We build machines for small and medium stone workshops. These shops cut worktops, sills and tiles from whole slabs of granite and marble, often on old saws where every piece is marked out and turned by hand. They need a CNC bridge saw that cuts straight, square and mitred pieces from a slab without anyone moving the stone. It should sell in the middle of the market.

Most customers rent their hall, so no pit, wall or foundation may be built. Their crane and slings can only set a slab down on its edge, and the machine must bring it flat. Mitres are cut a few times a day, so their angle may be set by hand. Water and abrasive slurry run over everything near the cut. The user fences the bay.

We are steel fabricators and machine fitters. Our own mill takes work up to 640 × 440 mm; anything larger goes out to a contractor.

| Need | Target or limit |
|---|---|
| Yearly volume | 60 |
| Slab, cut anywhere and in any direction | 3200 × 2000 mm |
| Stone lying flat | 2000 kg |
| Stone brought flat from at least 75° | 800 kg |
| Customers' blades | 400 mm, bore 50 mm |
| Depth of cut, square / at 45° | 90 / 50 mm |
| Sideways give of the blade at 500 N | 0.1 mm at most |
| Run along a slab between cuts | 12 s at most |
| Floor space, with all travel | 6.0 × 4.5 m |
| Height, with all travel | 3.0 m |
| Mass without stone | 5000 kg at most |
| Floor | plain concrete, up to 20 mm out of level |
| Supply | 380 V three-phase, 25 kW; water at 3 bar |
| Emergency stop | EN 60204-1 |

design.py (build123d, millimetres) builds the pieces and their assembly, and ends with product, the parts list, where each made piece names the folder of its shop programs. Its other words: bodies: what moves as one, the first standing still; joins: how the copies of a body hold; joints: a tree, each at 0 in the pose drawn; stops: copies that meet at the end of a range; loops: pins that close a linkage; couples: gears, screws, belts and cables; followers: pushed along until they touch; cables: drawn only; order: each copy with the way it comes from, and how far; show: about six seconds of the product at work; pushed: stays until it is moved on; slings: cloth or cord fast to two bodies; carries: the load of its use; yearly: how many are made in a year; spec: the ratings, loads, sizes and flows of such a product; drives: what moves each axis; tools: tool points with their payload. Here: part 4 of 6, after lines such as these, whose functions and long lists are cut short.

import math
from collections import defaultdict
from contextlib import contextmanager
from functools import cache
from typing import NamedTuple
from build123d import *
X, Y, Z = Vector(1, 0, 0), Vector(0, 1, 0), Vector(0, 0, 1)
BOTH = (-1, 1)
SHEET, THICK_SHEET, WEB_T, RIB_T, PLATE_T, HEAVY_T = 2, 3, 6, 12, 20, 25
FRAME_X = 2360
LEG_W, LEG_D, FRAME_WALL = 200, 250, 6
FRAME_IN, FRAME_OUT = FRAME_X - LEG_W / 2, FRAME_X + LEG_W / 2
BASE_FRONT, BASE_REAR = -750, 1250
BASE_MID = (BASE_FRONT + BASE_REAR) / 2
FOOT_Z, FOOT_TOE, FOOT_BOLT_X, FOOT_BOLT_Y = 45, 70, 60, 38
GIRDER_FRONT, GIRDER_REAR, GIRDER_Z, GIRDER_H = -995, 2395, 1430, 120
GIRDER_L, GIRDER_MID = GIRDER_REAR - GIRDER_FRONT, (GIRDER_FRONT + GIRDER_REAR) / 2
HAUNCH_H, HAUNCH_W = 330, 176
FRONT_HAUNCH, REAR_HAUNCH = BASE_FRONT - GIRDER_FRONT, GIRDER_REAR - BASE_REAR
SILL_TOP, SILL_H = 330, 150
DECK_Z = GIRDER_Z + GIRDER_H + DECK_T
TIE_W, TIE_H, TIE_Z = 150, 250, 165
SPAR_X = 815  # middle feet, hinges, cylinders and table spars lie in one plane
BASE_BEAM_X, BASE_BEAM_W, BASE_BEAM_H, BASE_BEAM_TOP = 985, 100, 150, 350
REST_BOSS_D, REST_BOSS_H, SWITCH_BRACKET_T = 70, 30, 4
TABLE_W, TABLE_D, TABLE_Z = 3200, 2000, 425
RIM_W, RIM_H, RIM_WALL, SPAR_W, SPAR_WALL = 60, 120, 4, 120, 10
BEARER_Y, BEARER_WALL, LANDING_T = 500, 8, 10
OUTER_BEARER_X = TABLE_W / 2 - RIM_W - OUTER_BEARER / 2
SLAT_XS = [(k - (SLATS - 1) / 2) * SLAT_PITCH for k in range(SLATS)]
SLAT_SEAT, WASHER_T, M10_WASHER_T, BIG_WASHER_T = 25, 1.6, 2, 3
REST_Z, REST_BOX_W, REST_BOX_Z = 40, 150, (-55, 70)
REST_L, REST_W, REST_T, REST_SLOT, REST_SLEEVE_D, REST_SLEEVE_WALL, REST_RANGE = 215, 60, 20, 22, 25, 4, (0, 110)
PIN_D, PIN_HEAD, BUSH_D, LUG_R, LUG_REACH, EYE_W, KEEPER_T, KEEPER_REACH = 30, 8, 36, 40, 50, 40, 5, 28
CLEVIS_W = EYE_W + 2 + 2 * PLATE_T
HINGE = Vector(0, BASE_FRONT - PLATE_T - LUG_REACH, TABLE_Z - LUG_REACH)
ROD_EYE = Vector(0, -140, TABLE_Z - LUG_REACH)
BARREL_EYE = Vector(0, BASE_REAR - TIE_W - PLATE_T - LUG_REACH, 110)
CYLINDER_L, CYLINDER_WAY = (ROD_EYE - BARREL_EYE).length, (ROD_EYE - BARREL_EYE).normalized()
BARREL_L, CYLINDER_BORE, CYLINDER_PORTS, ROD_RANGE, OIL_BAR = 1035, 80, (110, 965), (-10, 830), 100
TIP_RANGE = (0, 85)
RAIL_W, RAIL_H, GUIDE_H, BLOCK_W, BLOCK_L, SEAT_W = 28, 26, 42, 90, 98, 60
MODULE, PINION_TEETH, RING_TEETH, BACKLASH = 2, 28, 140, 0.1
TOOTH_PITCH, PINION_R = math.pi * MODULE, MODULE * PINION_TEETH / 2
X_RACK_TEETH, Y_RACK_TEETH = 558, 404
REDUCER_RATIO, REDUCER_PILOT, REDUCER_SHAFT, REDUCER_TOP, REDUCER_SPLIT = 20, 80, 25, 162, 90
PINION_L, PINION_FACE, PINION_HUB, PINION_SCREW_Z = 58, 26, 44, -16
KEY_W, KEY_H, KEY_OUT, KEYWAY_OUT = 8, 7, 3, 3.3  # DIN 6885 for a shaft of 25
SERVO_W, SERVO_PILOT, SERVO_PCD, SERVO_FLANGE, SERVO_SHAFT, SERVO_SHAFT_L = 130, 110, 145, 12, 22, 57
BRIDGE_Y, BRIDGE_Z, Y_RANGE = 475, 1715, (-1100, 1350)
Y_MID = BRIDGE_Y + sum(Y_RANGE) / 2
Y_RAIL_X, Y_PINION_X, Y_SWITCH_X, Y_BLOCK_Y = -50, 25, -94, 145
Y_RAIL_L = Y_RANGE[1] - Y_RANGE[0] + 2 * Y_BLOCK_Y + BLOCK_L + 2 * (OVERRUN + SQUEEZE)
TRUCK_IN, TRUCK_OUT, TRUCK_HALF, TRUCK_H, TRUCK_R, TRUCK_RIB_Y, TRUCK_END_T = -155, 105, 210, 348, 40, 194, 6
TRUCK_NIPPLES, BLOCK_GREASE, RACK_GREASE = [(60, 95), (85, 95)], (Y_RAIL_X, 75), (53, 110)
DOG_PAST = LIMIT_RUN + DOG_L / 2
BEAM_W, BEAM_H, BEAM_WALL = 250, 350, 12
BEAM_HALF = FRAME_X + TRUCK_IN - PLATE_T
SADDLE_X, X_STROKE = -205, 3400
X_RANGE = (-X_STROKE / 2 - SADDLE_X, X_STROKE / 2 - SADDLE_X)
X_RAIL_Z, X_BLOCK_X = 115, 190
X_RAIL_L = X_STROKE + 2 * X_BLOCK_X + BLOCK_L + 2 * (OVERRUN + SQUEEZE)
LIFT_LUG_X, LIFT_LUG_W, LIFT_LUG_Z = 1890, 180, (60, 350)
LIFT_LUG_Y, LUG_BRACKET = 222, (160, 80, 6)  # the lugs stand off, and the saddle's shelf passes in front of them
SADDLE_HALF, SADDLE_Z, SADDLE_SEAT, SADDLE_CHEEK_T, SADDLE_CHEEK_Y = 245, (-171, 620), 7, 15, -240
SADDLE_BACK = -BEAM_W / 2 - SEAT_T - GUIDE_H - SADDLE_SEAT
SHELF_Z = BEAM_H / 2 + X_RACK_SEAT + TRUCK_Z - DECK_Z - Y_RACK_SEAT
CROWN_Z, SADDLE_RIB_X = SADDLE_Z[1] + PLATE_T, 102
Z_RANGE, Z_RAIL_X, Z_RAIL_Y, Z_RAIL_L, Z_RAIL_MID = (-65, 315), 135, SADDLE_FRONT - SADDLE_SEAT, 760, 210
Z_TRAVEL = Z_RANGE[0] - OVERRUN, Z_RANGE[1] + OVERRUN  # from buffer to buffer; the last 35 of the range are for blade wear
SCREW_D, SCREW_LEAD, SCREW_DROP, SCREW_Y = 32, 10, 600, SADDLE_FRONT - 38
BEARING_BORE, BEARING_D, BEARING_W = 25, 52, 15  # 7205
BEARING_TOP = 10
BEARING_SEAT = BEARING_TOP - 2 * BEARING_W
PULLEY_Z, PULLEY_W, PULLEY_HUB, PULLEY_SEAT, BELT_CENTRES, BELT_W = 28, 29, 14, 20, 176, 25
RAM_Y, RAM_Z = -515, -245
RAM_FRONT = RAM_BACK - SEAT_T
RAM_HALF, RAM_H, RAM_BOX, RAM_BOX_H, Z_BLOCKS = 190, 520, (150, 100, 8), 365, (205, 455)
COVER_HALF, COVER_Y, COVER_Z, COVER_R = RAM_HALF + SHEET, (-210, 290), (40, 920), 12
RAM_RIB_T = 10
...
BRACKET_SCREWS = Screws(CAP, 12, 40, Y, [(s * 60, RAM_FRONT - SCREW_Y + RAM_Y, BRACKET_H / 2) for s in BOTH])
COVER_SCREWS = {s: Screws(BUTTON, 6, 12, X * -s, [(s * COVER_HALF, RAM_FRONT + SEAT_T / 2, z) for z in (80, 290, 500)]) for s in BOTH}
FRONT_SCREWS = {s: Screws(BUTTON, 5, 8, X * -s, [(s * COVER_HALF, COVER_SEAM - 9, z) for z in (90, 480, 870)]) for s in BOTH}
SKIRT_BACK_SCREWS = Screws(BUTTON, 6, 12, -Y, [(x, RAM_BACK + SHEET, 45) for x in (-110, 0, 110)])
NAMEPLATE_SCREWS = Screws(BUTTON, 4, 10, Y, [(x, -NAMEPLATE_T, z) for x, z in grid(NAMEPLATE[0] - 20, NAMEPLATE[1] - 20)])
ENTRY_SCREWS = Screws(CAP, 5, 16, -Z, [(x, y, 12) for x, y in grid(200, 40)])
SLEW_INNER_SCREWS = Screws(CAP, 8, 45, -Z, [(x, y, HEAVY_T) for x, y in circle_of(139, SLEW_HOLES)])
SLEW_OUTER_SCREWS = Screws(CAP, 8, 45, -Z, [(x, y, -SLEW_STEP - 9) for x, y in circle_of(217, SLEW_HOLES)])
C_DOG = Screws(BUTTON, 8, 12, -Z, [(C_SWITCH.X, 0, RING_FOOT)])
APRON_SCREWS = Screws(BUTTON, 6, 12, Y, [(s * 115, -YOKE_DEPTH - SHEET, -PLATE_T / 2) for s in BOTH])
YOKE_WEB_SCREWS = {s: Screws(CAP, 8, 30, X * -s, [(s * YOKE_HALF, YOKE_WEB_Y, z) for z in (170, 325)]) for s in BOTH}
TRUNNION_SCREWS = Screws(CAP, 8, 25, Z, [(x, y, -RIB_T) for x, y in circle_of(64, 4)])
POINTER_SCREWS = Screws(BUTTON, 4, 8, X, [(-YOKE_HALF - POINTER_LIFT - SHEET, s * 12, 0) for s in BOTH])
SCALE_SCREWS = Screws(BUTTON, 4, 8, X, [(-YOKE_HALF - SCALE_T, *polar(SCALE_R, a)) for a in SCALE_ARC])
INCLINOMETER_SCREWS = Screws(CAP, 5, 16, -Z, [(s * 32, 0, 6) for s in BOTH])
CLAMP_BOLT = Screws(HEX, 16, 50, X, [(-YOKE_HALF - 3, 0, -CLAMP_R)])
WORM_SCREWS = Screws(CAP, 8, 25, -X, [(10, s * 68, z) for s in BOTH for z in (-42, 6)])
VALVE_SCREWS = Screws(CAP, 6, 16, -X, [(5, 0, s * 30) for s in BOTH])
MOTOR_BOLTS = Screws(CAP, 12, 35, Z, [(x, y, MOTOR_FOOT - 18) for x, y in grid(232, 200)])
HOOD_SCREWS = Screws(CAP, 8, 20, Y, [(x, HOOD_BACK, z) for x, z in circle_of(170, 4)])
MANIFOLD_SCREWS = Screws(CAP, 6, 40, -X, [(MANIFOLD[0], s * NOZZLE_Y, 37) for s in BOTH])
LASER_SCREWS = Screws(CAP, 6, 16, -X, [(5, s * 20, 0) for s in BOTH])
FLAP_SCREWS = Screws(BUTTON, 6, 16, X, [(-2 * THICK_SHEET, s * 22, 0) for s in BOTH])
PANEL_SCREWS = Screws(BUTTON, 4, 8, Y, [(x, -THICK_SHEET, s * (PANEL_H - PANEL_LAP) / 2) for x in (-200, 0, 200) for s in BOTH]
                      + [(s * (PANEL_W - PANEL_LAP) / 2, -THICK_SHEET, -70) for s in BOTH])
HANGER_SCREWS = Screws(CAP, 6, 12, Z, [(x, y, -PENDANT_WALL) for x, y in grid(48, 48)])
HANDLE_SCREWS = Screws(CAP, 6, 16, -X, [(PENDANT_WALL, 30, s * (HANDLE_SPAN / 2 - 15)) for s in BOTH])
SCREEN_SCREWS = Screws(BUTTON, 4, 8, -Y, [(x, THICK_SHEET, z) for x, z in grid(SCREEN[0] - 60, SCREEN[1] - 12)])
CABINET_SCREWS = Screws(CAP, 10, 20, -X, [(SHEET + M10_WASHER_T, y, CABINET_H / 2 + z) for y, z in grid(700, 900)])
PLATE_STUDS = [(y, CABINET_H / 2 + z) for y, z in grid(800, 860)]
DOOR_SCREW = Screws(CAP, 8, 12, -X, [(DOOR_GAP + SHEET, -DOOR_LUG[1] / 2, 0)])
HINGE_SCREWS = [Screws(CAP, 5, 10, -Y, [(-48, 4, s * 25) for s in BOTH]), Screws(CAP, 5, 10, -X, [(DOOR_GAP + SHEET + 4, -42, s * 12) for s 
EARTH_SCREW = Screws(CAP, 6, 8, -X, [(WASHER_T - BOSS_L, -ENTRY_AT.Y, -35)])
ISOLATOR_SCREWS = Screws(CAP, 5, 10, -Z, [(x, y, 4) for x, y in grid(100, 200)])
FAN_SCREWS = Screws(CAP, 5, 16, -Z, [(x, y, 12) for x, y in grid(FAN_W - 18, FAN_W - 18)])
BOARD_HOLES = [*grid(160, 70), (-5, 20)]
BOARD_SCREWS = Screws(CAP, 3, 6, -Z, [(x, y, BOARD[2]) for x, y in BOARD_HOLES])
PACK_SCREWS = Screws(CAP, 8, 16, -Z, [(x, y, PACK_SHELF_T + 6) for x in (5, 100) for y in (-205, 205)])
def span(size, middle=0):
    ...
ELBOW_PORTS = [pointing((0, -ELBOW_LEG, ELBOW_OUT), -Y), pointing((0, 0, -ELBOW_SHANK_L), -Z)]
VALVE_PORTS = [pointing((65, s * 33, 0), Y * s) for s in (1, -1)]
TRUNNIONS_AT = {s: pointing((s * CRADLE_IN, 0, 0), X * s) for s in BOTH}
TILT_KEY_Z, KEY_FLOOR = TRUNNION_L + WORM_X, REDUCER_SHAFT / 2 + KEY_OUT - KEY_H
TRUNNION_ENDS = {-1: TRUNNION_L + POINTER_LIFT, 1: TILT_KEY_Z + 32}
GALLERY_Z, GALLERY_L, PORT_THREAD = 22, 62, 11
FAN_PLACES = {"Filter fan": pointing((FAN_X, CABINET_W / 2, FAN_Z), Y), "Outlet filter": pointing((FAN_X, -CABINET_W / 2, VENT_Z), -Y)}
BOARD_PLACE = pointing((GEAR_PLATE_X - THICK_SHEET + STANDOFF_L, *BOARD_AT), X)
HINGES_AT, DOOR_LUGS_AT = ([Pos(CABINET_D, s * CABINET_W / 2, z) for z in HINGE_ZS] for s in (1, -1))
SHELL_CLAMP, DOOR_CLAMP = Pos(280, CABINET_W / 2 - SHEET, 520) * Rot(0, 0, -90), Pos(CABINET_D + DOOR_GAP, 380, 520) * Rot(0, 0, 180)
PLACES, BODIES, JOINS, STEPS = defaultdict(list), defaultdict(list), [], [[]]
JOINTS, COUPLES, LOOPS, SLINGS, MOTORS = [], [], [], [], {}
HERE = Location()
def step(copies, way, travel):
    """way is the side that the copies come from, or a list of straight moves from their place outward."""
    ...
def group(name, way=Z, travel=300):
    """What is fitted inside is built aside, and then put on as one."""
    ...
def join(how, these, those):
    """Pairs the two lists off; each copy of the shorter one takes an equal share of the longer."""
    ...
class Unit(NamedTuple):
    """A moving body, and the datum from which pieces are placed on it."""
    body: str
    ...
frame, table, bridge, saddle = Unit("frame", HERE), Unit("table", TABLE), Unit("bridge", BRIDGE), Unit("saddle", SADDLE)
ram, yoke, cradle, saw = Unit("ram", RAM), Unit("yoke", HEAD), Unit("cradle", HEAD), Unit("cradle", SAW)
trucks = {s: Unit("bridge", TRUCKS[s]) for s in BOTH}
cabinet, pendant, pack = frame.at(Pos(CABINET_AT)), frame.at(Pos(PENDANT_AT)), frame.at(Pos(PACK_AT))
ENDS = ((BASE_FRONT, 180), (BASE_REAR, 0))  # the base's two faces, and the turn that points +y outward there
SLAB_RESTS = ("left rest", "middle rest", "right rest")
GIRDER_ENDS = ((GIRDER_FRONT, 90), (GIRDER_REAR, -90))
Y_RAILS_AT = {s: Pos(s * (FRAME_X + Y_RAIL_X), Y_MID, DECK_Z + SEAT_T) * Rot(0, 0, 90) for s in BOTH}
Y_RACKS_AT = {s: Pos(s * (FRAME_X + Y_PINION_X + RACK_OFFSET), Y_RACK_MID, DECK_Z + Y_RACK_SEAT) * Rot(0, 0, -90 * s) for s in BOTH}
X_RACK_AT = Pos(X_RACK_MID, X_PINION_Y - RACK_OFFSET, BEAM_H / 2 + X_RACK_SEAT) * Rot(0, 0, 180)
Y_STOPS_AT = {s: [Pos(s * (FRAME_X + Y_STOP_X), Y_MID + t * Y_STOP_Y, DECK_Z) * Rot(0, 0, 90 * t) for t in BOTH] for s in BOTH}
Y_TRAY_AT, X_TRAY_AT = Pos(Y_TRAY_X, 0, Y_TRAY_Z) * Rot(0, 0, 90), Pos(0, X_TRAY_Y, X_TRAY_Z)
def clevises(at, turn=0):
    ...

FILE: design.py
def weld_side_frame(s):
    side = frame.at(Pos(s * FRAME_X, 0, 0))
    sill = side.fit("Sill", Pos(0, BASE_MID, SILL_TOP - SILL_H / 2))
    web = side.fit("Right web" if s > 0 else "Left web", Pos(0, BASE_MID, SILL_TOP), weld=[sill])
    ends = [side.at(Pos(0, y, 0) * Rot(0, 0, turn)) for y, turn in ENDS]
    legs = [end.fit("Leg", Pos(0, -LEG_D / 2, FOOT_Z), Y, weld=[sill, web]) for end in ends]
    girder = side.fit("Girder", Pos(0, GIRDER_MID, GIRDER_Z + GIRDER_H / 2), weld=[*legs, web])
    for end, leg, which, reach in zip(ends, legs, ("Front", "Rear"), (FRONT_HAUNCH, REAR_HAUNCH)):
        end.fit("Leg plate", Pos(0, 0, FOOT_Z), -Z, weld=[leg])
        cheeks = end.fit(f"{which} haunch", [Pos(t * (HAUNCH_W - WEB_T) / 2, 0, GIRDER_Z) for t in BOTH], Y - Z, weld=[leg, girder])
        slope = math.degrees(math.atan2(HAUNCH_H, reach))
        end.fit(f"{which} soffit", Pos(0, 0, GIRDER_Z - HAUNCH_H) * Rot(slope, 0, 0), Y - Z, weld=[cheeks])
    deck = side.fit("Deck", Pos(0, GIRDER_MID, DECK_Z), weld=[girder])
    for y, turn in GIRDER_ENDS:
        side.at(Pos(0, y, DECK_Z) * Rot(0, 0, turn)).fit("Girder end", way=-X, weld=[girder, deck])
    frame.fit("Y rail seat", Y_RAILS_AT[s], weld=[deck])
    frame.fit("Y rack seat", Y_RACKS_AT[s], weld=[deck])
    frame.fit("Y stop", Y_STOPS_AT[s], weld=[deck])
    side.fit("Home dog", [Pos(s * Y_SWITCH_X, BRIDGE_Y + end + t * DOG_PAST, DECK_Z) for t, end in zip(BOTH, Y_RANGE)], weld=[deck])
    if s > 0:
        pack.fit("Pack shelf", way=X, weld=[sill])
        side.fit("Cabinet bearer", [Pos(WEB_T / 2, CABINET_AT.Y + t * 400, SILL_TOP) for t in BOTH], X + Z, weld=[sill, web])
        cabinet.fit("Cabinet boss", [pointing((0, y, z), X) for _, y, z in CABINET_SCREWS.seats], X, weld=[web])
        arms = frame.fit("Y tray arm", [Pos(FRAME_OUT, y, Y_TRAY_Z - THICK_SHEET - TRAY_ARM / 2) for y in (-560, 0, 560)], X, weld=[girder])
        frame.fit("Y tray", Y_TRAY_AT, weld=[arms])
        bracket = frame.fit("Post bracket", Pos(FRAME_OUT, POST_Y, GIRDER_Z + GIRDER_H / 2), X, weld=[girder])
        upright = frame.fit("Pendant post", Pos(POST_X, POST_Y, POST_TOP), X, weld=[bracket])
        arm = frame.fit("Pendant arm", Pos(HANGER_AT.X, HANGER_AT.Y + POST_W / 2, POST_TOP - ARM_DROP) * Rot(0, 0, -ARM_ANGLE), -Y, weld=[upright])
        hanger = frame.fit("Pendant hanger", Pos(HANGER_AT.X, HANGER_AT.Y, POST_TOP), -Y, weld=[arm])
        frame.fit("Post cap", [Pos(POST_X, POST_Y, POST_TOP), Pos(HANGER_AT.X, HANGER_AT.Y, POST_TOP)], weld=[upright + hanger])
        frame.fit("Hanger plate", Pos(HANGER_AT), -Y, weld=[hanger])
    return legs

def build_base():
    with group("welded base"):
        ties = frame.fit("Tie", [Pos(0, y, 0) * Rot(0, 0, turn) * Pos(0, -TIE_W / 2, TIE_Z + TIE_H / 2) for y, turn in ENDS])
        pads = frame.fit("Tie pad", [Pos(s * BASE_BEAM_X, y, TIE_Z + TIE_H / 2) * Rot(0, 0, turn) * Pos(0, -TIE_W, 0) for y, turn in ENDS for s in BOTH], weld=[ties])
        beams = frame.fit("Base beam", [Pos(s * BASE_BEAM_X, BASE_MID, BASE_BEAM_TOP - BASE_BEAM_H / 2) for s in BOTH], weld=[pads[:2], pads[2:]])
        feet = [Pos(s * SPAR_X, y, FOOT_Z) * Rot(0, 0, turn) for y, turn in ENDS for s in BOTH]
        stubs = frame.fit("Stub", [foot * Pos(0, -TIE_W / 2, 0) for foot in feet], -Z, weld=[ties])
        frame.fit("Stub plate", feet, -Z, weld=[stubs])
        pads = frame.fit("Hinge pad", [Pos(s * SPAR_X, BASE_FRONT, TIE_Z + TIE_H / 2) for s in BOTH], -Y, weld=[ties[:1]])
        lugs = frame.fit("Hinge lug", [Pos(HINGE + X * s * SPAR_X) for s in BOTH], -Y, weld=[pads])
        pads = frame.fit("Stub pad", [foot * Pos(0, -TIE_W, 0) for foot in feet[2:]], -Y, weld=[stubs[2:]])
        frame.fit("Clevis lug", clevises(BARREL_EYE, -90), -Y, weld=[pads])
        rests = [Pos(s * BASE_BEAM_X, (TABLE_D - RIM_W) / 2, BASE_BEAM_TOP) for s in BOTH]
        frame.fit("Rest boss", rests, weld=[beams])
        frame.fit("Switch bracket", Pos(TABLE_SWITCH - Z * 40), X, weld=[beams[1:]])
        for s in BOTH:
            with group("left side frame" if s < 0 else "right side frame", X * s):
                front, rear = weld_side_frame(s)
            join("weld", ties, front + rear)
            frame.fit("Corner gusset", [Pos(s * FRAME_IN, y, TIE_Z + TIE_H) * Rot(0, 0, 90 + 90 * s) for y in (BASE_FRONT + 40, BASE_REAR - TIE_W + 40)],
                      Z - X * s, weld=[ties, front + rear])
            feet += [Pos(s * FRAME_X, y, FOOT_Z) * Rot(0, 0, turn) for y, turn in ENDS]
        frame.fit("Hinge bush", [pointing(HINGE + X * s * SPAR_X, X) for s in BOTH], X, 100, press=[lugs])
        studs = [foot * Pos(s * FOOT_BOLT_X, FOOT_BOLT_Y, 0) for foot in feet for s in BOTH]
        frame.fit("Levelling foot", [stud * Pos(0, 0, -FOOT_Z) for stud in studs], -Z, 120)
        frame.fit("Nut M20", studs, travel=80)
    frame.fit("Nut M20", [rest * Pos(0, 0, REST_BOSS_H) for rest in rests])
    frame.screw(LANDING_BOLT.at(*rests))
    fit_switch(frame, TABLE_SWITCH, -Z, 34, from_face=True)


def fit_switch(unit, face, back, nut_at, from_face=False):
    """A proximity switch in its tapped hole, locked by a nut that lies nut_at behind its face."""
    way = -back if from_face else back
    unit.fit("Proximity switch", pointing(face, back), way, 90)
    unit.fit("Switch nut", pointing(face + back * nut_at, back), way, 60)


def fit_pins(unit, at, root=Z):
    """root is the way from the pin to the foot of its lugs."""
    for s in BOTH:
        pin = unit.at(Plane(origin=at + X * s * (SPAR_X - CLEVIS_W / 2), x_dir=root, z_dir=X * -s).location)
        pin.fit("Pivot pin", travel=120)
        pin.fit("Pin keeper", Pos(0, 0, -CLEVIS_W), -Z, 30)
        pin.screw(PIN_SCREWS)
        pin.screw(KEEPER_SCREW)
        pin.fit("Grease nipple", Pos(0, 0, PIN_HEAD), travel=30)


def build_table():
    middle = table.at(Pos(0, 0, RIM_H / 2))
    on_floor = Unit("table", HERE)
    # The table tips only while its key is held, with the bridge parked and the ram up.
    frame.at(Pos(HINGE)).turns("table", X, "table tip", range=TIP_RANGE, after={"Y": Y_RANGE[1], "Z": Z_RANGE[1]})
    for s, side in zip(BOTH, ("left", "right")):
        eye = frame.at(pointing(BARREL_EYE + X * s * SPAR_X, CYLINDER_WAY))
        barrel = eye.turns(f"{side} barrel", X, range=(-25, 1))
        rod = barrel.slides(f"{side} rod", Z, range=ROD_RANGE)
        MOTORS["table tip"] = barrel.fit("Cylinder barrel", way=-Y) + rod.comes_with("Cylinder rod", Pos(0, 0, CYLINDER_L))
        LOOPS.append({"between": [rod.body, "table"], "at": ROD_EYE + X * s * SPAR_X, "axis": X})
    fit_pins(frame, BARREL_EYE, Y)
    with group("table frame"):
        spars = middle.fit("Spar", [Pos(s * SPAR_X, 0, 0) for s in BOTH])
        middle.fit("Inner bearer", [Pos(0, s * BEARER_Y, 0) for s in BOTH], weld=[spars[:1], spars[1:]])
        bearers = middle.fit("Outer bearer", [Rot(0, 0, a) * Pos(OUTER_BEARER_X, s * BEARER_Y, 0) for a in (180, 0) for s in BOTH], weld=[spars])
        rims = middle.fit("Long rim", [Rot(0, 0, a) * Pos(0, (RIM_W - TABLE_D) / 2, 0) for a in (0, 180)], weld=[spars[:1], spars[1:]])
        middle.fit("Short rim", [Rot(0, 0, a) * Pos(0, (RIM_W - TABLE_W) / 2, 0) for a in (-90, 90)], weld=[bearers, rims[:1], rims[1:]])
        for at in (HINGE, ROD_EYE):
            on_floor.fit("Clevis lug", clevises(at), -Z, weld=[spars])
        rests = [Pos(x, -TABLE_D / 2, REST_Z) for x in (-SPAR_X, 0, SPAR_X)]
        pads = table.fit("Rest pad", rests, -Y, weld=[rims[:1]])
        stops = table.fit("Rest stop", rests, -Y, weld=[pads])
        table.fit("Rest cover", rests, -Y, weld=[stops])
        table.fit("Landing pad", [Pos(s * BASE_BEAM_X, (TABLE_D - RIM_W) / 2, 0) for s in BOTH], -Z, weld=[rims[1:]])
    for at in (HINGE, ROD_EYE):
        fit_pins(on_floor, at)
    for name, rest in zip(SLAB_RESTS, rests):
        table.at(rest).turns(name, Y, range=REST_RANGE, holds_by="hand").fit("Slab rest")
        table.fit("Rest sleeve", rest, -Y, 60)
    table.washers(REST_BOLT.at(*rests), BIG_WASHER_T)
    table.screw(REST_BOLT.at(*rests))
    slats = [Pos(x, 0, RIM_H) for x in SLAT_XS]
    table.fit("Slat", slats)
    table.washers(SLAT_SCREWS.at(*slats), WASHER_T)
    table.screw(SLAT_SCREWS.at(*slats))


def fit_guide(bed, name, length, rider, blocks, way_in=1):
    """A rail, pushed against the shoulder of its seat; the blocks slide on from one end."""
    bed.fit(name, travel=60)
    bed.screw(rail_screws(length))
    for x in sorted(blocks, key=lambda x: x * way_in):
        bed.at(body=rider).fit("Guide block", Pos(x, 0, 0), [X * (way_in * (length + BLOCK_L + 4) / 2 - x), Z * 200])


def fit_servo(unit, name, case="Servo", way=Z):
    rotor = unit.turns(f"{name} rotor")
    MOTORS[name] = unit.fit(case, way=way, travel=100) + rotor.comes_with(f"{case} rotor")
    unit.screw(SERVO_SCREWS)
    return rotor


def fit_drive(base, name, axis, mate, ratio, sockets=0, way=Z, aside=()):
    """A cartridge of servo, reducer and pinion; ratio is the pinion's turn for one unit of the axis."""
    output = base.turns(f"{name} pinion")
    with group(f"{name} drive", way, 700):
        base.fit("Drive plate")
        base.fit("Reducer", travel=100)
        slow = output.comes_with("Reducer output")
        fast = base.at(body=f"{name} rotor").comes_with("Reducer input", Rot(0, 0, sockets))
        base.screw(REDUCER_SCREWS)
        fit_servo(base.at(Pos(0, 0, REDUCER_TOP) * Rot(0, 0, sockets)), name)
        pinion = output.fit("Pinion", way=-Z, travel=100)
        output.fit("End washer", Pos(PINION_END_SCREW.seats[0]), -Z, 30)
        output.screw(PINION_END_SCREW)
        output.screw(Screws(GRUB, 6, 6, -X, [(REDUCER_SHAFT / 2 + KEY_OUT + 6, 0, PINION_SCREW_Z)]))
    base.screw(DRIVE_SCREWS, *aside)
    COUPLES.append({"follows": output.body, "drive": axis, "ratio": ratio, "between": pinion + mate})
    COUPLES.append({"follows": f"{name} rotor", "drive": output.body, "ratio": REDUCER_RATIO, "between": fast + slow, "unit": True})


def weld_beam():
    beam = bridge.fit("Beam")
    for a in (180, 0):
        bridge.at(Rot(0, 0, a)).fit("Beam end", Pos(BEAM_HALF, 0, 0), X, weld=[beam])
    bridge.fit("X rail seat", X_RAILS_AT, -Y, weld=[beam])
    bridge.fit("X rack seat", X_RACK_AT, weld=[beam])
    bridge.fit("X stop", X_STOPS_AT, -Y, weld=[beam])
    bridge.fit("Home dog", [Pos(s * (X_STROKE / 2 + DOG_PAST), X_SWITCH.Y, BEAM_H / 2) * Rot(0, 0, 90) for s in BOTH], weld=[beam])
    brackets = bridge.fit("Lug bracket", [Pos(s * LIFT_LUG_X, 0, LIFT_LUG_Z[0] + 10 + LUG_BRACKET[1] / 2) for s in BOTH], Y, weld=[beam])
    bridge.fit("Lifting lug", [Pos(s * LIFT_LUG_X, LIFT_LUG_Y, LIFT_LUG_Z[0]) for s in BOTH], Y, weld=[brackets])
    arms = bridge.fit("X tray arm", [Pos(x, BEAM_W / 2, X_TRAY_Z - THICK_SHEET - TRAY_ARM / 2) * Rot(0, 0, 90) for x in row(2 * BEAM_HALF, 820)], Y, weld=[beam])
    for k in range(2):
        bridge.fit("X tray", X_TRAY_AT * Pos(k * X_TRAY_L, 0, 0), weld=[arms[3 * k:3 * k + 3]])


TRUCK_ENDS_AT = {t: Pos(0, t * (TRUCK_HALF - TRUCK_END_T / 2), 0) for t in BOTH}


def weld_truck(s):
    truck = trucks[s]
    plate = truck.fit("Truck plate")
    upright = truck.fit("Truck upright", weld=[plate])
    truck.fit("Truck rib", [Pos(TRUCK_IN + PLATE_T, t * TRUCK_RIB_Y, 0) for t in BOTH], X + Z, weld=[plate, upright])
    for t, place in TRUCK_ENDS_AT.items():
        truck.fit("Truck entry end" if s == t == 1 else "Truck end", place, Y * t, weld=[plate, upright])
    return upright


def build_bridge():
    frame.at(BRIDGE).slides("bridge", Y, "Y", range=Y_RANGE)
    racks = {}
    for s in BOTH:
        for place in Y_STOPS_AT[s]:
            frame.at(place).end_buffers(Y_BUFFER_STUD)
        fit_guide(frame.at(Y_RAILS_AT[s]), "Y rail", Y_RAIL_L, "bridge", [BRIDGE_Y - Y_MID + t * Y_BLOCK_Y for t in BOTH])
        racks[s] = frame.fit("Y rack", Y_RACKS_AT[s])
        frame.screw(rack_screws(Y_RACK_TEETH * TOOTH_PITCH).at(Y_RACKS_AT[s]))
    # Beam and trucks are bolted and dowelled together on their milled faces, and the whole bridge is then set down on its blocks.
    with group("bridge", travel=600):
        with group("beam"):
            weld_beam()
        for s, truck in trucks.items():
            with group("left truck" if s < 0 else "right truck", X * s):
                upright = weld_truck(s)
            truck.screw(BEAM_BOLTS)
            truck.fit("Dowel", [pointing((TRUCK_IN - DOWEL_L / 2, y, z), X) for y, z in BEAM_DOWELS], X, 60, press=[upright])
    for s, truck in trucks.items():
        truck.washers(TRUCK_SCREWS, M10_WASHER_T)
        truck.screw(TRUCK_SCREWS)
        fit_switch(truck, Y_SWITCH, Z, -Y_SWITCH.Z)
        fit_drive(truck.at(Y_DRIVE), "left Y" if s < 0 else "right Y", "Y", racks[s], -s * math.degrees(1 / PINION_R), 90 - 90 * s)
    for place in X_STOPS_AT:
        bridge.at(place).end_buffers(X_BUFFER_STUDS)
    for place in X_RAILS_AT:
        fit_guide(bridge.at(place), "X rail", X_RAIL_L, "saddle", [SADDLE_X + s * X_BLOCK_X for s in BOTH])
    bridge.fit("X rack", X_RACK_AT)
    bridge.screw(rack_screws(X_RACK_TEETH * TOOTH_PITCH).at(X_RACK_AT))


def build_saddle():
    saddle.at(body="bridge").slides("saddle", X, "X", range=X_RANGE)
    saddle.at(SCREW_ON_SADDLE).slides("ram", Z, "Z", range=Z_TRAVEL)
    with group("saddle", -Y, 500):
        plate = saddle.fit("Saddle")
        saddle.fit("Block seat", [place * Pos(0, 0, GUIDE_H) * Rot(180, 0, 0) for place in X_BLOCKS_AT], Y, weld=[plate])
        saddle.fit("Z rail seat", Z_RAILS_AT, -Y, weld=[plate])
        for s in BOTH:
            saddle.fit("Saddle cheek", Pos(s * (SADDLE_HALF - SADDLE_CHEEK_T / 2), 0, 0), X * s, weld=[plate])
        shelf = saddle.fit("Saddle shelf", way=Y, weld=[plate])
        ribs = saddle.fit("Saddle rib", [Pos(s * SADDLE_RIB_X, SADDLE_BACK, SHELF_Z) for s in BOTH], Y + Z, weld=[plate, shelf])
        saddle.fit("Saddle crown", weld=[plate, ribs])
        for rib, (name, grip) in zip(ribs, LOOP_GRIPS.items()):
            saddle.fit(f"{name} arm", Pos(grip), Y, weld=[[rib]])
        for at in Z_SWITCHES:
            fit_switch(saddle, at, Y, SADDLE_BACK - at.Y)
    saddle.screw(SADDLE_SCREWS)
    for place in Z_RAILS_AT:
        fit_guide(saddle.at(place), "Z rail", Z_RAIL_L, "ram", [RAM_Z + z - Z_RAIL_MID for z in Z_BLOCKS], -1)
    saddle.fit("Buffer", Z_BUFFERS_AT, -Z, 60)
    fit_drive(saddle.at(X_DRIVE), "X", "X", ["X rack-1"], -math.degrees(1 / PINION_R), way=[Z * 70, Y * 400], aside=[Y * 400])
    fit_switch(saddle, X_SWITCH, Z, SHELF_Z - X_SWITCH.Z)

    support = saddle.at(SCREW_ON_SADDLE)
    spindle, nut_seat = support.turns("Z screw"), ram.at(NUT_ON_RAM)
    support.fit("Screw housing")
    for k in range(2):
        support.fit("Bearing outer ring", Pos(0, 0, BEARING_SEAT + k * BEARING_W))
        spindle.comes_with("Bearing inner ring", Pos(0, 0, BEARING_SEAT + k * BEARING_W))
    support.fit("Bearing cap")
    support.screw(HOUSING_SCREWS)
    with group("ball screw", [Z * -120, Y * -300]):
        screw = spindle.fit("Ball screw")
        ball_nut = nut_seat.comes_with("Ball nut")
        nut_seat.fit("Nut bracket", travel=600)
        nut_seat.screw(NUT_SCREWS)
    spindle.fit("Locknut", Pos(0, 0, BEARING_TOP))
    stop = saddle.at(Z_STOP_AT)
    with group("Z stop", -Y, 200):
        stop.fit("Stop block")
        stop.fit("Buffer", pointing(BUFFER_STUD.seats[0], X), -X, 30)
    stop.screw(STOP_SCREWS)
    hub_z = PULLEY_W + PULLEY_HUB / 2
    motor_seat = saddle.at(Z_MOTOR_ON_SADDLE)
    with group("Z motor"):
        motor_seat.fit("Z motor plate")
        rotor = motor_seat.at(body=fit_servo(motor_seat.at(Rot(0, 0, 90) * Rot(180, 0, 0)), "Z", "Brake servo").body)
        small = rotor.fit("Motor pulley", Pos(0, 0, PULLEY_Z + PULLEY_W) * Rot(0, 0, 90) * Rot(180, 0, 0))
        rotor.screw(Screws(GRUB, 5, 6, -Y, [(0, SERVO_SHAFT / 2 + 2.5 + 6, PULLEY_Z - PULLEY_HUB / 2)]))
    large = spindle.fit("Screw pulley", Pos(0, 0, PULLEY_Z))
    spindle.screw(Screws(GRUB, 5, 6, -X, [(PULLEY_SEAT / 2 + 2 + 6, 0, PULLEY_Z + hub_z)]))
    belt = support.hold("Toothed belt", Pos(0, 0, PULLEY_Z + (PULLEY_W - BELT_W) / 2))
    STEPS[-1].append({"put": belt, "in_place": "wound"})  # the endless belt is slipped over the pulleys with the motor slid forward
    motor_seat.screw(Z_PLATE_SCREWS)
    COUPLES.append({"follows": "Z screw", "drive": "Z", "ratio": -360 / SCREW_LEAD, "between": screw + ball_nut, "unit": True})
    COUPLES.append({"follows": "Z rotor", "drive": "Z screw", "between": small + large, "belt": belt[0]})
    with group("belt guard"):
        guard = saddle.fit("Belt guard")
        saddle.fit("Belt guard end", Pos(0, 0, CROWN_Z), Y, weld=[guard])
    saddle.screw(GUARD_SCREWS)
    for name, place, screws in (("Oiler", OILER_AT, OILER_SCREWS), ("Sensor box", SADDLE_BOX_AT, BOX_SCREWS)):
        saddle.fit(name, place, [Z * 20, X * 300])
        saddle.screw(screws.at(place))


def build_ram():
    ram.fit("Riser", RISERS_AT, -Y)
    with group("ram", -Y):
        plate = ram.fit("Ram plate")
        foot = ram.fit("Ram foot", way=-Y, weld=[plate])
        box = ram.fit("Ram box", Pos(0, RAM_FRONT - RAM_BOX[1] / 2, HEAVY_T), Z - Y, weld=[plate, foot])
        ram.fit("Ram rib", [Pos(s * (RAM_BOX[0] + RAM_RIB_T) / 2, 0, HEAVY_T) for s in BOTH], Z - Y, weld=[foot, box])
        ram.fit("Skirt back", way=Y)
        ram.screw(SKIRT_BACK_SCREWS)
    ram.screw(RISER_SCREWS.at(*RISERS_AT))
    ram.screw(BRACKET_SCREWS.at(NUT_ON_RAM))
    swivel = ram.turns("yoke", Z, "C", range=C_RANGE)
    with group("yoke", [Z * -40, Y * -600]):
        top = yoke.fit("Yoke top", Pos(0, 0, YOKE_TOP))
        neck = yoke.fit("Neck", Pos(0, 0, YOKE_TOP), weld=[top])
        swivel.fit("Neck lid", weld=[neck])
        with group("cheeks", -Z):  # the web spaces the cheeks while they are welded and bored
            yoke.fit("Yoke web")
            cheeks = [yoke.fit(name, way=X * s) for s, name in zip(BOTH, ("Clamp cheek", "Worm cheek"))]
            for s in BOTH:
                yoke.screw(YOKE_WEB_SCREWS[s])
        for s, cheek in zip(BOTH, cheeks):
            join("weld", cheek, top)
            yoke.fit("Tilt bush", pointing((s * YOKE_IN, 0, 0), X * s), X * -s, 60, press=[cheek])
        yoke.fit("Cable grommet", Pos(0, 0, YOKE_TOP), press=[top])
        gear = swivel.fit("Ring gear", Rot(0, 0, RING_TURN))
        swivel.fit("Slewing outer ring")
        ram.comes_with("Slewing inner ring")
        swivel.screw(SLEW_OUTER_SCREWS)
        swivel.screw(C_DOG)
        ram.fit("Slewing seat")
    ram.screw(SLEW_INNER_SCREWS)
    ram.at(Pos(TOGGLE_AT)).turns("swivel stop", Y, range=span(2 * TOGGLE_SWING)).fit("Stop toggle", way=-Y)
    ram.fit("Shoulder screw", pointing(TOGGLE_AT, -Y), -Y, 60)
    fit_drive(ram.at(C_DRIVE), "C", "C", gear, -RING_TEETH / PINION_TEETH, -90)
    fit_switch(ram, C_SWITCH, Z, HEAVY_T - C_SWITCH.Z)
    ram.fit("Sensor box", RAM_BOX_AT)
    ram.screw(BOX_SCREWS.at(RAM_BOX_AT))


def build_head():
    # The worm holds the cradle while it is set; the clamp bolt holds it in the cut.
    yoke.turns("cradle", X, "A", range=A_RANGE, after={"Z": 200, "tilt clamp": CLAMP_TURN}, holds_by=["Worm box-1", "Worm box output-1"])
    with group("cradle", -Y, 400):
        top = cradle.fit("Cradle top", Pos(0, 0, CRADLE_Z))
        cradle.fit("Cradle side", [Rot(0, 0, a) * Pos(CRADLE_IN, 0, 0) for a in (180, 0)], -Z, weld=[top])
        cradle.fit("Motor dowel", [Pos(x, y, CRADLE_Z + HEAVY_T - DOWEL_L) for x, y in MOTOR_DOWELS], press=[top])
        cradle.fit("Inclinometer", INCLINOMETER_AT)
        cradle.screw(INCLINOMETER_SCREWS.at(INCLINOMETER_AT))
    for s, name in zip(BOTH, ("Trunnion", "Drive trunnion")):
        journal = cradle.at(TRUNNIONS_AT[s])
        journal.fit(name, way=[Z * -140, X * -400])
        journal.screw(TRUNNION_SCREWS, X * -400)
        journal.fit("Grease nipple", pointing(Z * (TRUNNION_ENDS[s] if s < 0 else -RIB_T), Z * -s), [Z * -s * 30, X * -400])
    journal.fit("Tilt key", Pos(KEY_FLOOR, 0, TILT_KEY_Z), X)
    for unit, name, screws in ((yoke, "Tilt scale", SCALE_SCREWS), (cradle, "Tilt pointer", POINTER_SCREWS)):
        unit.fit(name, way=-X)
        unit.screw(screws)
    box = yoke.at(Pos(YOKE_HALF, 0, 0))
    worm = box.at(pointing((WORM_X, 0, WORM_Z), Y)).turns("tilt handwheel")
    box.fit("Worm box", way=X)
    pair = worm.comes_with("Worm box input") + box.at(body="cradle").comes_with("Worm box output")
    box.screw(WORM_SCREWS, X * 200)
    worm.fit("Handwheel", Pos(0, 0, WHEEL_Y), travel=60)
    worm.screw(Screws(GRUB, 6, 6, -X, [(WORM_SHAFT / 2 - 1 + 6, 0, WHEEL_Y + 9)]))
    COUPLES.append({"follows": worm.body, "drive": "A", "ratio": WORM_RATIO, "between": pair, "unit": True})
    cradle.fit("Clamp spacer", pointing((-YOKE_IN, 0, -CLAMP_R), X), -Z, 100)
    cradle.fit("Washer M16", pointing((-YOKE_HALF, 0, -CLAMP_R), -X), -X)
    cradle.at(Pos(CLAMP_BOLT.seats[0])).turns("tilt clamp", -X, type="screw", pitch=PITCH[CLAMP_BOLT.d], range=(0, CLAMP_TURN))  # half a turn frees the cradle; the bolt can be screwed right out
    cradle.at(body="tilt clamp").screw(CLAMP_BOLT)

    arbor = saw.at(pointing((0, 0, 0), -Y)).turns("spindle")
    MOTORS["spindle"] = saw.fit("Saw motor", way=[Z * -110, Y * 600]) + arbor.comes_with("Saw rotor")
    saw.screw(MOTOR_BOLTS, Z * -250)
    with group("hood", -Y):
        back = saw.fit("Hood back")
        saw.fit("Hood rim", way=-Y, weld=[back])
        saw.fit("Hood post", [pointing((x, HOOD_FRONT, z), -Y) for x, z in HOOD_POSTS], -Y, weld=[back])
        flap, manifold = saw.at(FLAP_AT), saw.at(MANIFOLD_AT)
        flap.fit("Splash flap", way=-X)
        flap.fit("Flap strip", way=-X)
        flap.bolt(FLAP_SCREWS, 3 * THICK_SHEET)
        manifold.fit("Water manifold", way=X)
        manifold.bolt(MANIFOLD_SCREWS, MANIFOLD[0] + THICK_SHEET)
        manifold.fit("Hose tail", pointing((MANIFOLD[0] / 2, MANIFOLD[1] / 2, GALLERY_Z), Y), Y)
        manifold.fit("Nozzle", NOZZLES_AT, -Z)
        saw.fit("Line laser", LASER_AT, X)
        saw.bolt(LASER_SCREWS.at(LASER_AT), 5 + THICK_SHEET)
    saw.screw(HOOD_SCREWS)
    for name, z in (("Inner flange", -BLADE_T / 2), ("Blade", 0), ("Outer flange", BLADE_T / 2), ("Arbor nut", BLADE_T / 2 + FLANGE_T)):
        arbor.fit(name, Pos(0, 0, z - BLADE_Y))
    saw.fit("Hood lid", Pos(0, HOOD_FRONT, 0), -Y)
    saw.fit("Star knob", [pointing((x, HOOD_FRONT - SHEET, z), -Y) for x, z in HOOD_POSTS], -Y)
    yoke.fit("Water valve", VALVE_AT, X)
    yoke.screw(VALVE_SCREWS.at(VALVE_AT))
    for port in VALVE_PORTS:
        yoke.at(VALVE_AT * port).fit("Large hose tail", travel=30)
    yoke.fit("Sensor box", YOKE_BOX_AT, Y)
    yoke.screw(BOX_SCREWS.at(YOKE_BOX_AT), X * -30, Y * 300)
    for a in (0, 180):
        apron = yoke.at(Pos(0, 0, YOKE_TOP) * Rot(0, 0, a))
        apron.fit("Apron", way=-Y)
        apron.screw(APRON_SCREWS)

def build_cabinet():
    entry, isolator = Pos(ENTRY_AT.X, ENTRY_AT.Y, 0), cabinet.at(pointing(ISOLATOR_AT, Y))
    ends = {"roof": cabinet.at(Pos(0, 0, CABINET_H)), "floor": cabinet.at(Rot(180, 0, 0))}
    cabinet.fit("Washer M6", pointing(Vector(EARTH_SCREW.seats[0]) - X * WASHER_T, X), X)
    cabinet.screw(EARTH_SCREW)
    with group("cabinet", X, 500):
        shell = cabinet.fit("Cabinet shell")
        cabinet.fit("Door lug", DOOR_LUGS_AT, -Y, weld=[shell])
        cabinet.earth_stud("shell", SHEET, shell)
        cabinet.fit("Plate stud", [pointing((0, y, z), X) for y, z in PLATE_STUDS], -X, 60, press=[shell])
        cabinet.clinch_nuts(HINGE_SCREWS[0].at(*HINGES_AT), 4 + SHEET, shell)
        isolator.clinch_nuts(ISOLATOR_SCREWS, 4 + SHEET, shell)
        for place in FAN_PLACES.values():
            cabinet.clinch_nuts(FAN_SCREWS.at(place), 12 + SHEET, shell)
        for name, end in ends.items():
            with group(f"cabinet {name}", end.way(Z)):
                sheet = end.fit("Cabinet end", weld=[shell])
                end.clinch_nuts(ENTRY_SCREWS.at(entry), 12 + SHEET, sheet)
        for end in ends.values():
            end.fit("Cable entry", entry)
            end.screw(ENTRY_SCREWS.at(entry))
        for name, place in FAN_PLACES.items():
            cabinet.at(place).fit(name)
            cabinet.screw(FAN_SCREWS.at(place))
        isolator.fit("Isolator")
        isolator.screw(ISOLATOR_SCREWS)
    cabinet.washers(CABINET_SCREWS, M10_WASHER_T)
    cabinet.screw(CABINET_SCREWS)
    cabinet.fit("Plate spacer", [pointing((SHEET, y, z), X) for y, z in PLATE_STUDS], X, 500)
    with group("gear plate", X, 500):
        plate = cabinet.fit("Gear plate")
        cabinet.earth_stud("gear plate", THICK_SHEET, plate)
        board = cabinet.at(BOARD_PLACE)
        board.fit("Standoff", [Pos(x, y, -STANDOFF_L) for x, y in BOARD_HOLES], -Z, press=[plate])
        board.fit("Relay board")
        board.screw(BOARD_SCREWS)
        for name, (*_, spots) in DEVICES.items():
            places = [Pos(GEAR_PLATE_X, y, z) for y, z in spots]
            cabinet.clinch_nuts(device_screws(name).at(*places), 4 + THICK_SHEET, plate)
            cabinet.fit(name, places, X)
            cabinet.screw(device_screws(name).at(*places))
    cabinet.fit("Lock nut M8", [pointing((GEAR_PLATE_X, y, z), X) for y, z in PLATE_STUDS], X, 500)
    cabinet.fit("Cable clamp", SHELL_CLAMP, -Y, 30, glue=[shell])
    cabinet.fit("Door gasket", Pos(CABINET_D, 0, 0), X, glue=[shell])
    door, undone = cabinet.at(body="door"), dict.fromkeys(("lower door screw", "upper door screw"), 360 * DOOR_TURNS)
    cabinet.at(HINGES_AT[0] * Pos(HINGE_PIN)).turns("door", range=DOOR_RANGE, after=undone)
    with group("door", X):
        sheet = door.fit("Cabinet door")
        door.clinch_nuts(HINGE_SCREWS[1].at(*HINGES_AT), 4 + SHEET, sheet)
        door.earth_stud("door", SHEET, sheet)
        door.fit("Cable clamp", DOOR_CLAMP, -X, glue=[sheet])
    for place in HINGES_AT:
        cabinet.fit("Door hinge", place, Y)
        door.comes_with("Door hinge leaf", place)
    for unit, screws in zip((cabinet, door), HINGE_SCREWS):
        unit.screw(screws.at(*HINGES_AT))
    for (name, turn), lug in zip(undone.items(), DOOR_LUGS_AT):
        cabinet.at(lug * Pos(DOOR_SCREW.seats[0])).turns(name, X, type="screw", pitch=PITCH[DOOR_SCREW.d], range=(0, turn), comes_out=True)
        cabinet.at(lug, name).screw(DOOR_SCREW)
    pack.fit("Hydraulic pack", way=X, travel=400)
    pack.screw(PACK_SCREWS)


def build_pendant():
    rim = pendant.at(Pos(0, PENDANT_D / 2, 0))
    x, z = (PENDANT_W - PENDANT_RIM) / 2, (PENDANT_H - PENDANT_RIM) / 2
    with group("pendant rim", -Y):
        for name, half in (("Pendant top", rim), ("Pendant sill", rim.at(Rot(180, 0, 0)))):
            with group(name.lower(), half.way(Z)):
                half.fit(name, Pos(0, 0, z) * Rot(180, 0, 0))
                for a in (0, 180):
                    half.at(Rot(0, 0, a)).fit("Pendant corner", Pos(x, 0, z), X)
            if half is rim:
                with group("handle", -Z):
                    rim.fit("Pendant handle side", Pos(-x, 0, 0))
                    pendant.fit("Pendant handle", Pos(-PENDANT_W / 2, 0, 0), -X)
                    pendant.screw(HANDLE_SCREWS.at(Pos(-PENDANT_W / 2, 0, 0)), X * PENDANT_RIM)
                rim.fit("Pendant side", Pos(x, 0, 0) * Rot(0, 0, 180), -Z)
    frame.screw(HANGER_SCREWS.at(Pos(HANGER_AT)), Z * -PENDANT_H / 2)
    with group("pendant panel", -Y):
        pendant.fit("Pendant panel")
        screen = pendant.at(Pos(SCREEN_AT[0], -THICK_SHEET, SCREEN_AT[1]))
        join("glue", screen.fit("Touch panel", way=-Y), screen.comes_with("Touch panel face"))
        screen.screw(SCREEN_SCREWS)
        for name, spots in (("Push button", BUTTONS), ("Stop button", [STOP_BUTTON])):
            pendant.fit(name, [pointing((u, -THICK_SHEET, v), -Y) for u, v in spots], -Y)
        pendant.fit("Button nut", [pointing((u, 0, v), Y) for u, v in (*BUTTONS, STOP_BUTTON)], Y)
    pendant.screw(PANEL_SCREWS)
    back = pendant.at(Pos(0, PENDANT_D, 0) * Rot(0, 0, 180))
    back.fit("Pendant back", way=[Y * -20, X * 600])
    back.screw(PANEL_SCREWS)


def fit_bellows(name, way, fixed, moving, start):
    """Bonded to its two frames on the bench, and dropped on with them. fixed and moving are each a unit and a frame; start is the cloth's unit."""
    (unit, first), (rider, last) = fixed, moving
    along = (rider.point(0, 0, 0) - unit.point(0, 0, 0)).normalized()
    with group(f"way cover {len(SLINGS) + 1}", way, 500):
        frames = unit.fit(first)
        cloth = start.hold(name, HERE)
        frames += rider.hold(last, HERE)
        for copies in (cloth, frames[1:]):
            step(copies, along, 100)
    join("glue", cloth, frames)
    SLINGS.append([cloth[0], unit.body, rider.body])


def build_covers():
    for s, truck in trucks.items():
        truck.fit("Left truck cover" if s < 0 else "Right truck cover", travel=500)
        truck.screw(TRUCK_TOP_SCREWS)
        truck.screw(TRUCK_SIDE_SCREWS)
    trucks[1].fit("Y chain bracket", way=X + Z)
    trucks[1].screw(Y_BRACKET_SCREWS)
    saddle.fit("X chain bracket", way=Y + Z)
    saddle.screw(X_BRACKET_SCREWS)
    for name, grip in LOOP_GRIPS.items():
        saddle.fit(f"{name} grommet", pointing(grip + Y * BRACKET_T, Y), Y, 40, press=[[f"{name} arm-1"]])
    for end, t in ((frame.at(Y_TRAY_AT * Pos(Y_CHAIN_FIXED, 0, 0)), THICK_SHEET), (trucks[1].at(Y_CHAIN_ON_TRUCK), BRACKET_T),
                   (bridge.at(X_TRAY_AT * Pos(X_CHAIN_FIXED, 0, 0)), THICK_SHEET), (saddle.at(X_CHAIN_ON_SADDLE), BRACKET_T)):
        end.fit("Chain end", travel=100)
        end.bolt(CHAIN_SCREWS, 5 + t)
    for s, truck in trucks.items():
        for (y, turn), t, name in zip(GIRDER_ENDS, BOTH, ("Folding bellows Y front", "Folding bellows Y rear")):
            fixed, moving = frame.at(Pos(s * FRAME_X, y, DECK_Z) * Rot(0, 0, turn)), truck.at(Y_FRAMES_ON_TRUCK[s * t > 0])
            fit_bellows(name, [Z * 98, X * s * 400] if t > 0 else [Z * 150, Y * -40, X * s * -400], (fixed, "Y bellows end"), (moving, "Y bellows frame"), fixed.at(Pos(WEB_T, 0, 0)))
            fixed.screw(GIRDER_END_SCREWS)
            moving.screw(Y_FRAME_SCREWS)
        for t in BOTH:
            truck.fit("Grease nipple", [pointing((x, t * TRUCK_HALF, z), Y * t) for x, z in TRUCK_NIPPLES], Y * t, 20)
    trucks[1].fit("Edge grommet", TRUCK_ENDS_AT[1], [Y * 15, Z * 300], press=[["Truck entry end-1"]])
    for place in STRIPS_AT:
        bridge.fit("Drip strip", place, -Z, 40)
        bridge.screw(STRIP_SCREWS.at(place))
    for s, name in zip(BOTH, ("Folding bellows X left", "Folding bellows X right")):
        ends = (bridge, s * BEAM_HALF, -s), (saddle, s * SADDLE_HALF, s)
        frames = [(unit.at(Pos(x + min(0, side * THICK_SHEET), 0, 0)), "X bellows frame") for unit, x, side in ends]
        start = -BEAM_HALF if s < 0 else SADDLE_X + SADDLE_HALF
        fit_bellows(name, [Z * 60, Y * -500], *frames, bridge.at(Pos(start + THICK_SHEET, 0, 0)))
        for unit, x, side in ends:
            unit.screw(X_FRAME_SCREWS[side].at(Pos(x, 0, 0)))
    with group("ram casing", -Y, 700):
        lid, sides, skirts = ram.fit("Ram cover lid"), [], []
        for s, name in zip(BOTH, ("Left cover side", "Right cover side")):
            sides += ram.fit(name, way=X * s, weld=[lid])
            ram.fit("Cover strip", Pos(min(0, s * (2 * RAM_HALF - BRACKET_T)), 0, 0), -Y, weld=[sides[-1:]])
            skirts += ram.fit("Skirt side", Rot(0, 0, 90 - 90 * s), -Z, weld=[sides[-1:]])
        ram.fit("Skirt front", Pos(0, COVER_Y[0], 0), -Y, weld=[skirts])
        hanger = ram.fit("Lead hanger", Pos(0, 0, LEAD_HANGER_Z), -Z, 1000, weld=[sides])
        ram.fit("Hanger grommet", Pos(0, 0, LEAD_HANGER_Z), [Z * 20, Y * -400], press=[hanger])
        entry = ram.at(pointing(RAM_ENTRY, -X))
        entry.clinch_nuts(ENTRY_SCREWS, 12 + SHEET, sides[:1])
        entry.fit("Cable entry")
        entry.screw(ENTRY_SCREWS)
        ram.fit("Hose elbow", pointing(ELBOW_AT, X), X)
        ram.fit("Elbow nut", pointing(ELBOW_AT - X * SHEET, -X), [X * -40, Y * -500])
        for port in ELBOW_PORTS:
            ram.at(pointing(ELBOW_AT, X) * port).fit("Large hose tail", travel=30)
    for s in BOTH:
        ram.screw(COVER_SCREWS[s])
    with group("ram front", -Y):
        ram.fit("Ram cover")
        plate = ram.at(Pos(0, COVER_Y[0], NAMEPLATE_Z))
        plate.fit("Nameplate", way=-Y)
        plate.bolt(NAMEPLATE_SCREWS, NAMEPLATE_T + SHEET)
    for s in BOTH:
        ram.screw(FRONT_SCREWS[s])


for stage in (build_base, build_table, build_bridge, build_saddle, build_ram, build_head, build_cabinet, build_pendant, build_covers):
    stage()


# ---------------------------------------------------------------- cables and hoses
CABLES, LUBE_LINE = [], "#d9cfa8 plastic"


def via(unit, *corners):
    return [(unit.body, unit.point(corner), None) for corner in corners]


def heading(unit, at, way):
    return [(unit.body, unit.point(at), unit.way(way).normalized())]


def cable(d, *legs, finish="black rubber"):
    """Lays a cable through its points, and bends it round each corner at four diameters."""
    points, through = [point for leg in legs for point in leg], []
    for k, (body, at, way) in enumerate(points):
        before, after = at - points[max(k - 1, 0)][1], points[min(k + 1, len(points) - 1)][1] - at
        if way or k in (0, len(points) - 1) or before.get_angle(after) < 3:
            through.append([body, at, way or (before + after).normalized()])
        else:
            reach = min(4 * d * math.tan(math.radians(before.get_angle(after) / 2)), before.length * (0.9 if k == 1 else 0.49), after.length * (0.9 if k == len(points) - 2 else 0.49))
            through += [[body, at - before.normalized() * reach, before.normalized()], [body, at + after.normalized() * reach, after.normalized()]]
    CABLES.append({"d": d, "finish": finish, "through": through})


def terminal(name, copy=0, side=1, aside=0):
    """A point on the upper or lower terminals of a device in the cabinet."""
    w, h, d, spots = DEVICES[name]
    return Vector(GEAR_PLATE_X + d / 2, spots[copy][0] + aside, spots[copy][1] + side * h / 2)


def board_terminal(name):
    return Vector(GEAR_PLATE_X + STANDOFF_L - THICK_SHEET + BOARD[2] + 4, BOARD_AT[0] + TERMINAL_X[name], BOARD_AT[1] + TERMINAL_Y + 4)


def out_of_cabinet(start, lane, side=1):
    """From a terminal forward into the free room behind the door, and out through the roof or the floor."""
    x, y, z = ENTRY_AT.X + lane, side * ENTRY_AT.Y, CABINET_H / 2 + side * (CABINET_H / 2 - 75)
    first = start + (X * 60 if start.X < GEAR_PLATE_X + 20 else Z * side * min(70, abs(z - start.Z)))
    free = [(250, first.Y, first.Z), (250, first.Y, z)] if abs(z - first.Z) > 150 else []
    first = first if free else Vector(first.X, first.Y, z)
    return via(cabinet, start, first, *free, (x, y, z))


def y_chain(lane):
    x, low = Y_TRAY_X + lane, Y_TRAY_Z + CHAIN_H / 2
    on_bridge = Unit("bridge", HERE)
    return (heading(frame, (x, Y_CHAIN_FIXED, low), -Y) + heading(frame, (x, Y_CHAIN_LOOP, low), -Y) + heading(frame, (x, Y_CHAIN_LOOP - CHAIN_R, low + CHAIN_R), Z)
            + heading(frame, (x, Y_CHAIN_LOOP, low + 2 * CHAIN_R), Y + Z * 0.1) + heading(on_bridge, (x, BRIDGE_Y + Y_CHAIN_END, BRIDGE_LANE_Z), Y))


def x_chain(lane):
    y, low = X_TRAY_Y + lane, X_TRAY_Z + CHAIN_H / 2
    return (heading(bridge, (X_CHAIN_FIXED, y, low), -X) + heading(bridge, (X_CHAIN_LOOP, y, low), -X) + heading(bridge, (X_CHAIN_LOOP - CHAIN_R, y, low + CHAIN_R + 15), Z)
            + heading(saddle, (X_CHAIN_LOOP - SADDLE_X, y, low + 2 * CHAIN_R + 40), X + Z * 0.25) + heading(saddle, (X_CHAIN_END, y, SADDLE_LANE_Z), X))


BRIDGE_LANE_Z, SADDLE_LANE_Z = BRIDGE_Z + X_TRAY_Z + CHAIN_H / 2, X_CHAIN_TOP + CHAIN_H / 2


def to_bridge(start, lane):
    return out_of_cabinet(start, lane) + via(frame, (Y_TRAY_X + lane, CABINET_AT.Y + ENTRY_AT.Y, Y_TRAY_Z + CHAIN_H / 2)) + y_chain(lane)


def to_saddle(start, lane, x):
    """Through both chains, up to where the cable turns forward on the saddle."""
    corner = via(Unit("bridge", HERE), (Y_TRAY_X + lane, BRIDGE_Y + X_TRAY_Y + lane, BRIDGE_LANE_Z))
    return to_bridge(start, lane) + corner + x_chain(lane) + via(saddle, (x, X_TRAY_Y + lane, SADDLE_LANE_Z))


def to_ram(start, lane, aside, y):
    """On through the lead arm's grip and the standing loop beside the cover, which takes up the Z stroke, and in at its entry."""
    x = LEAD_GRIP.X + aside
    return (to_saddle(start, lane, x) + via(saddle, (x, 220, SADDLE_LANE_Z), (x, -30, LOOP_Z), (x, -190, LOOP_Z))
            + via(ram, (-280, y, LOOP_Z - RAM_Z - 40), (-280, y, RAM_ENTRY.Z)))
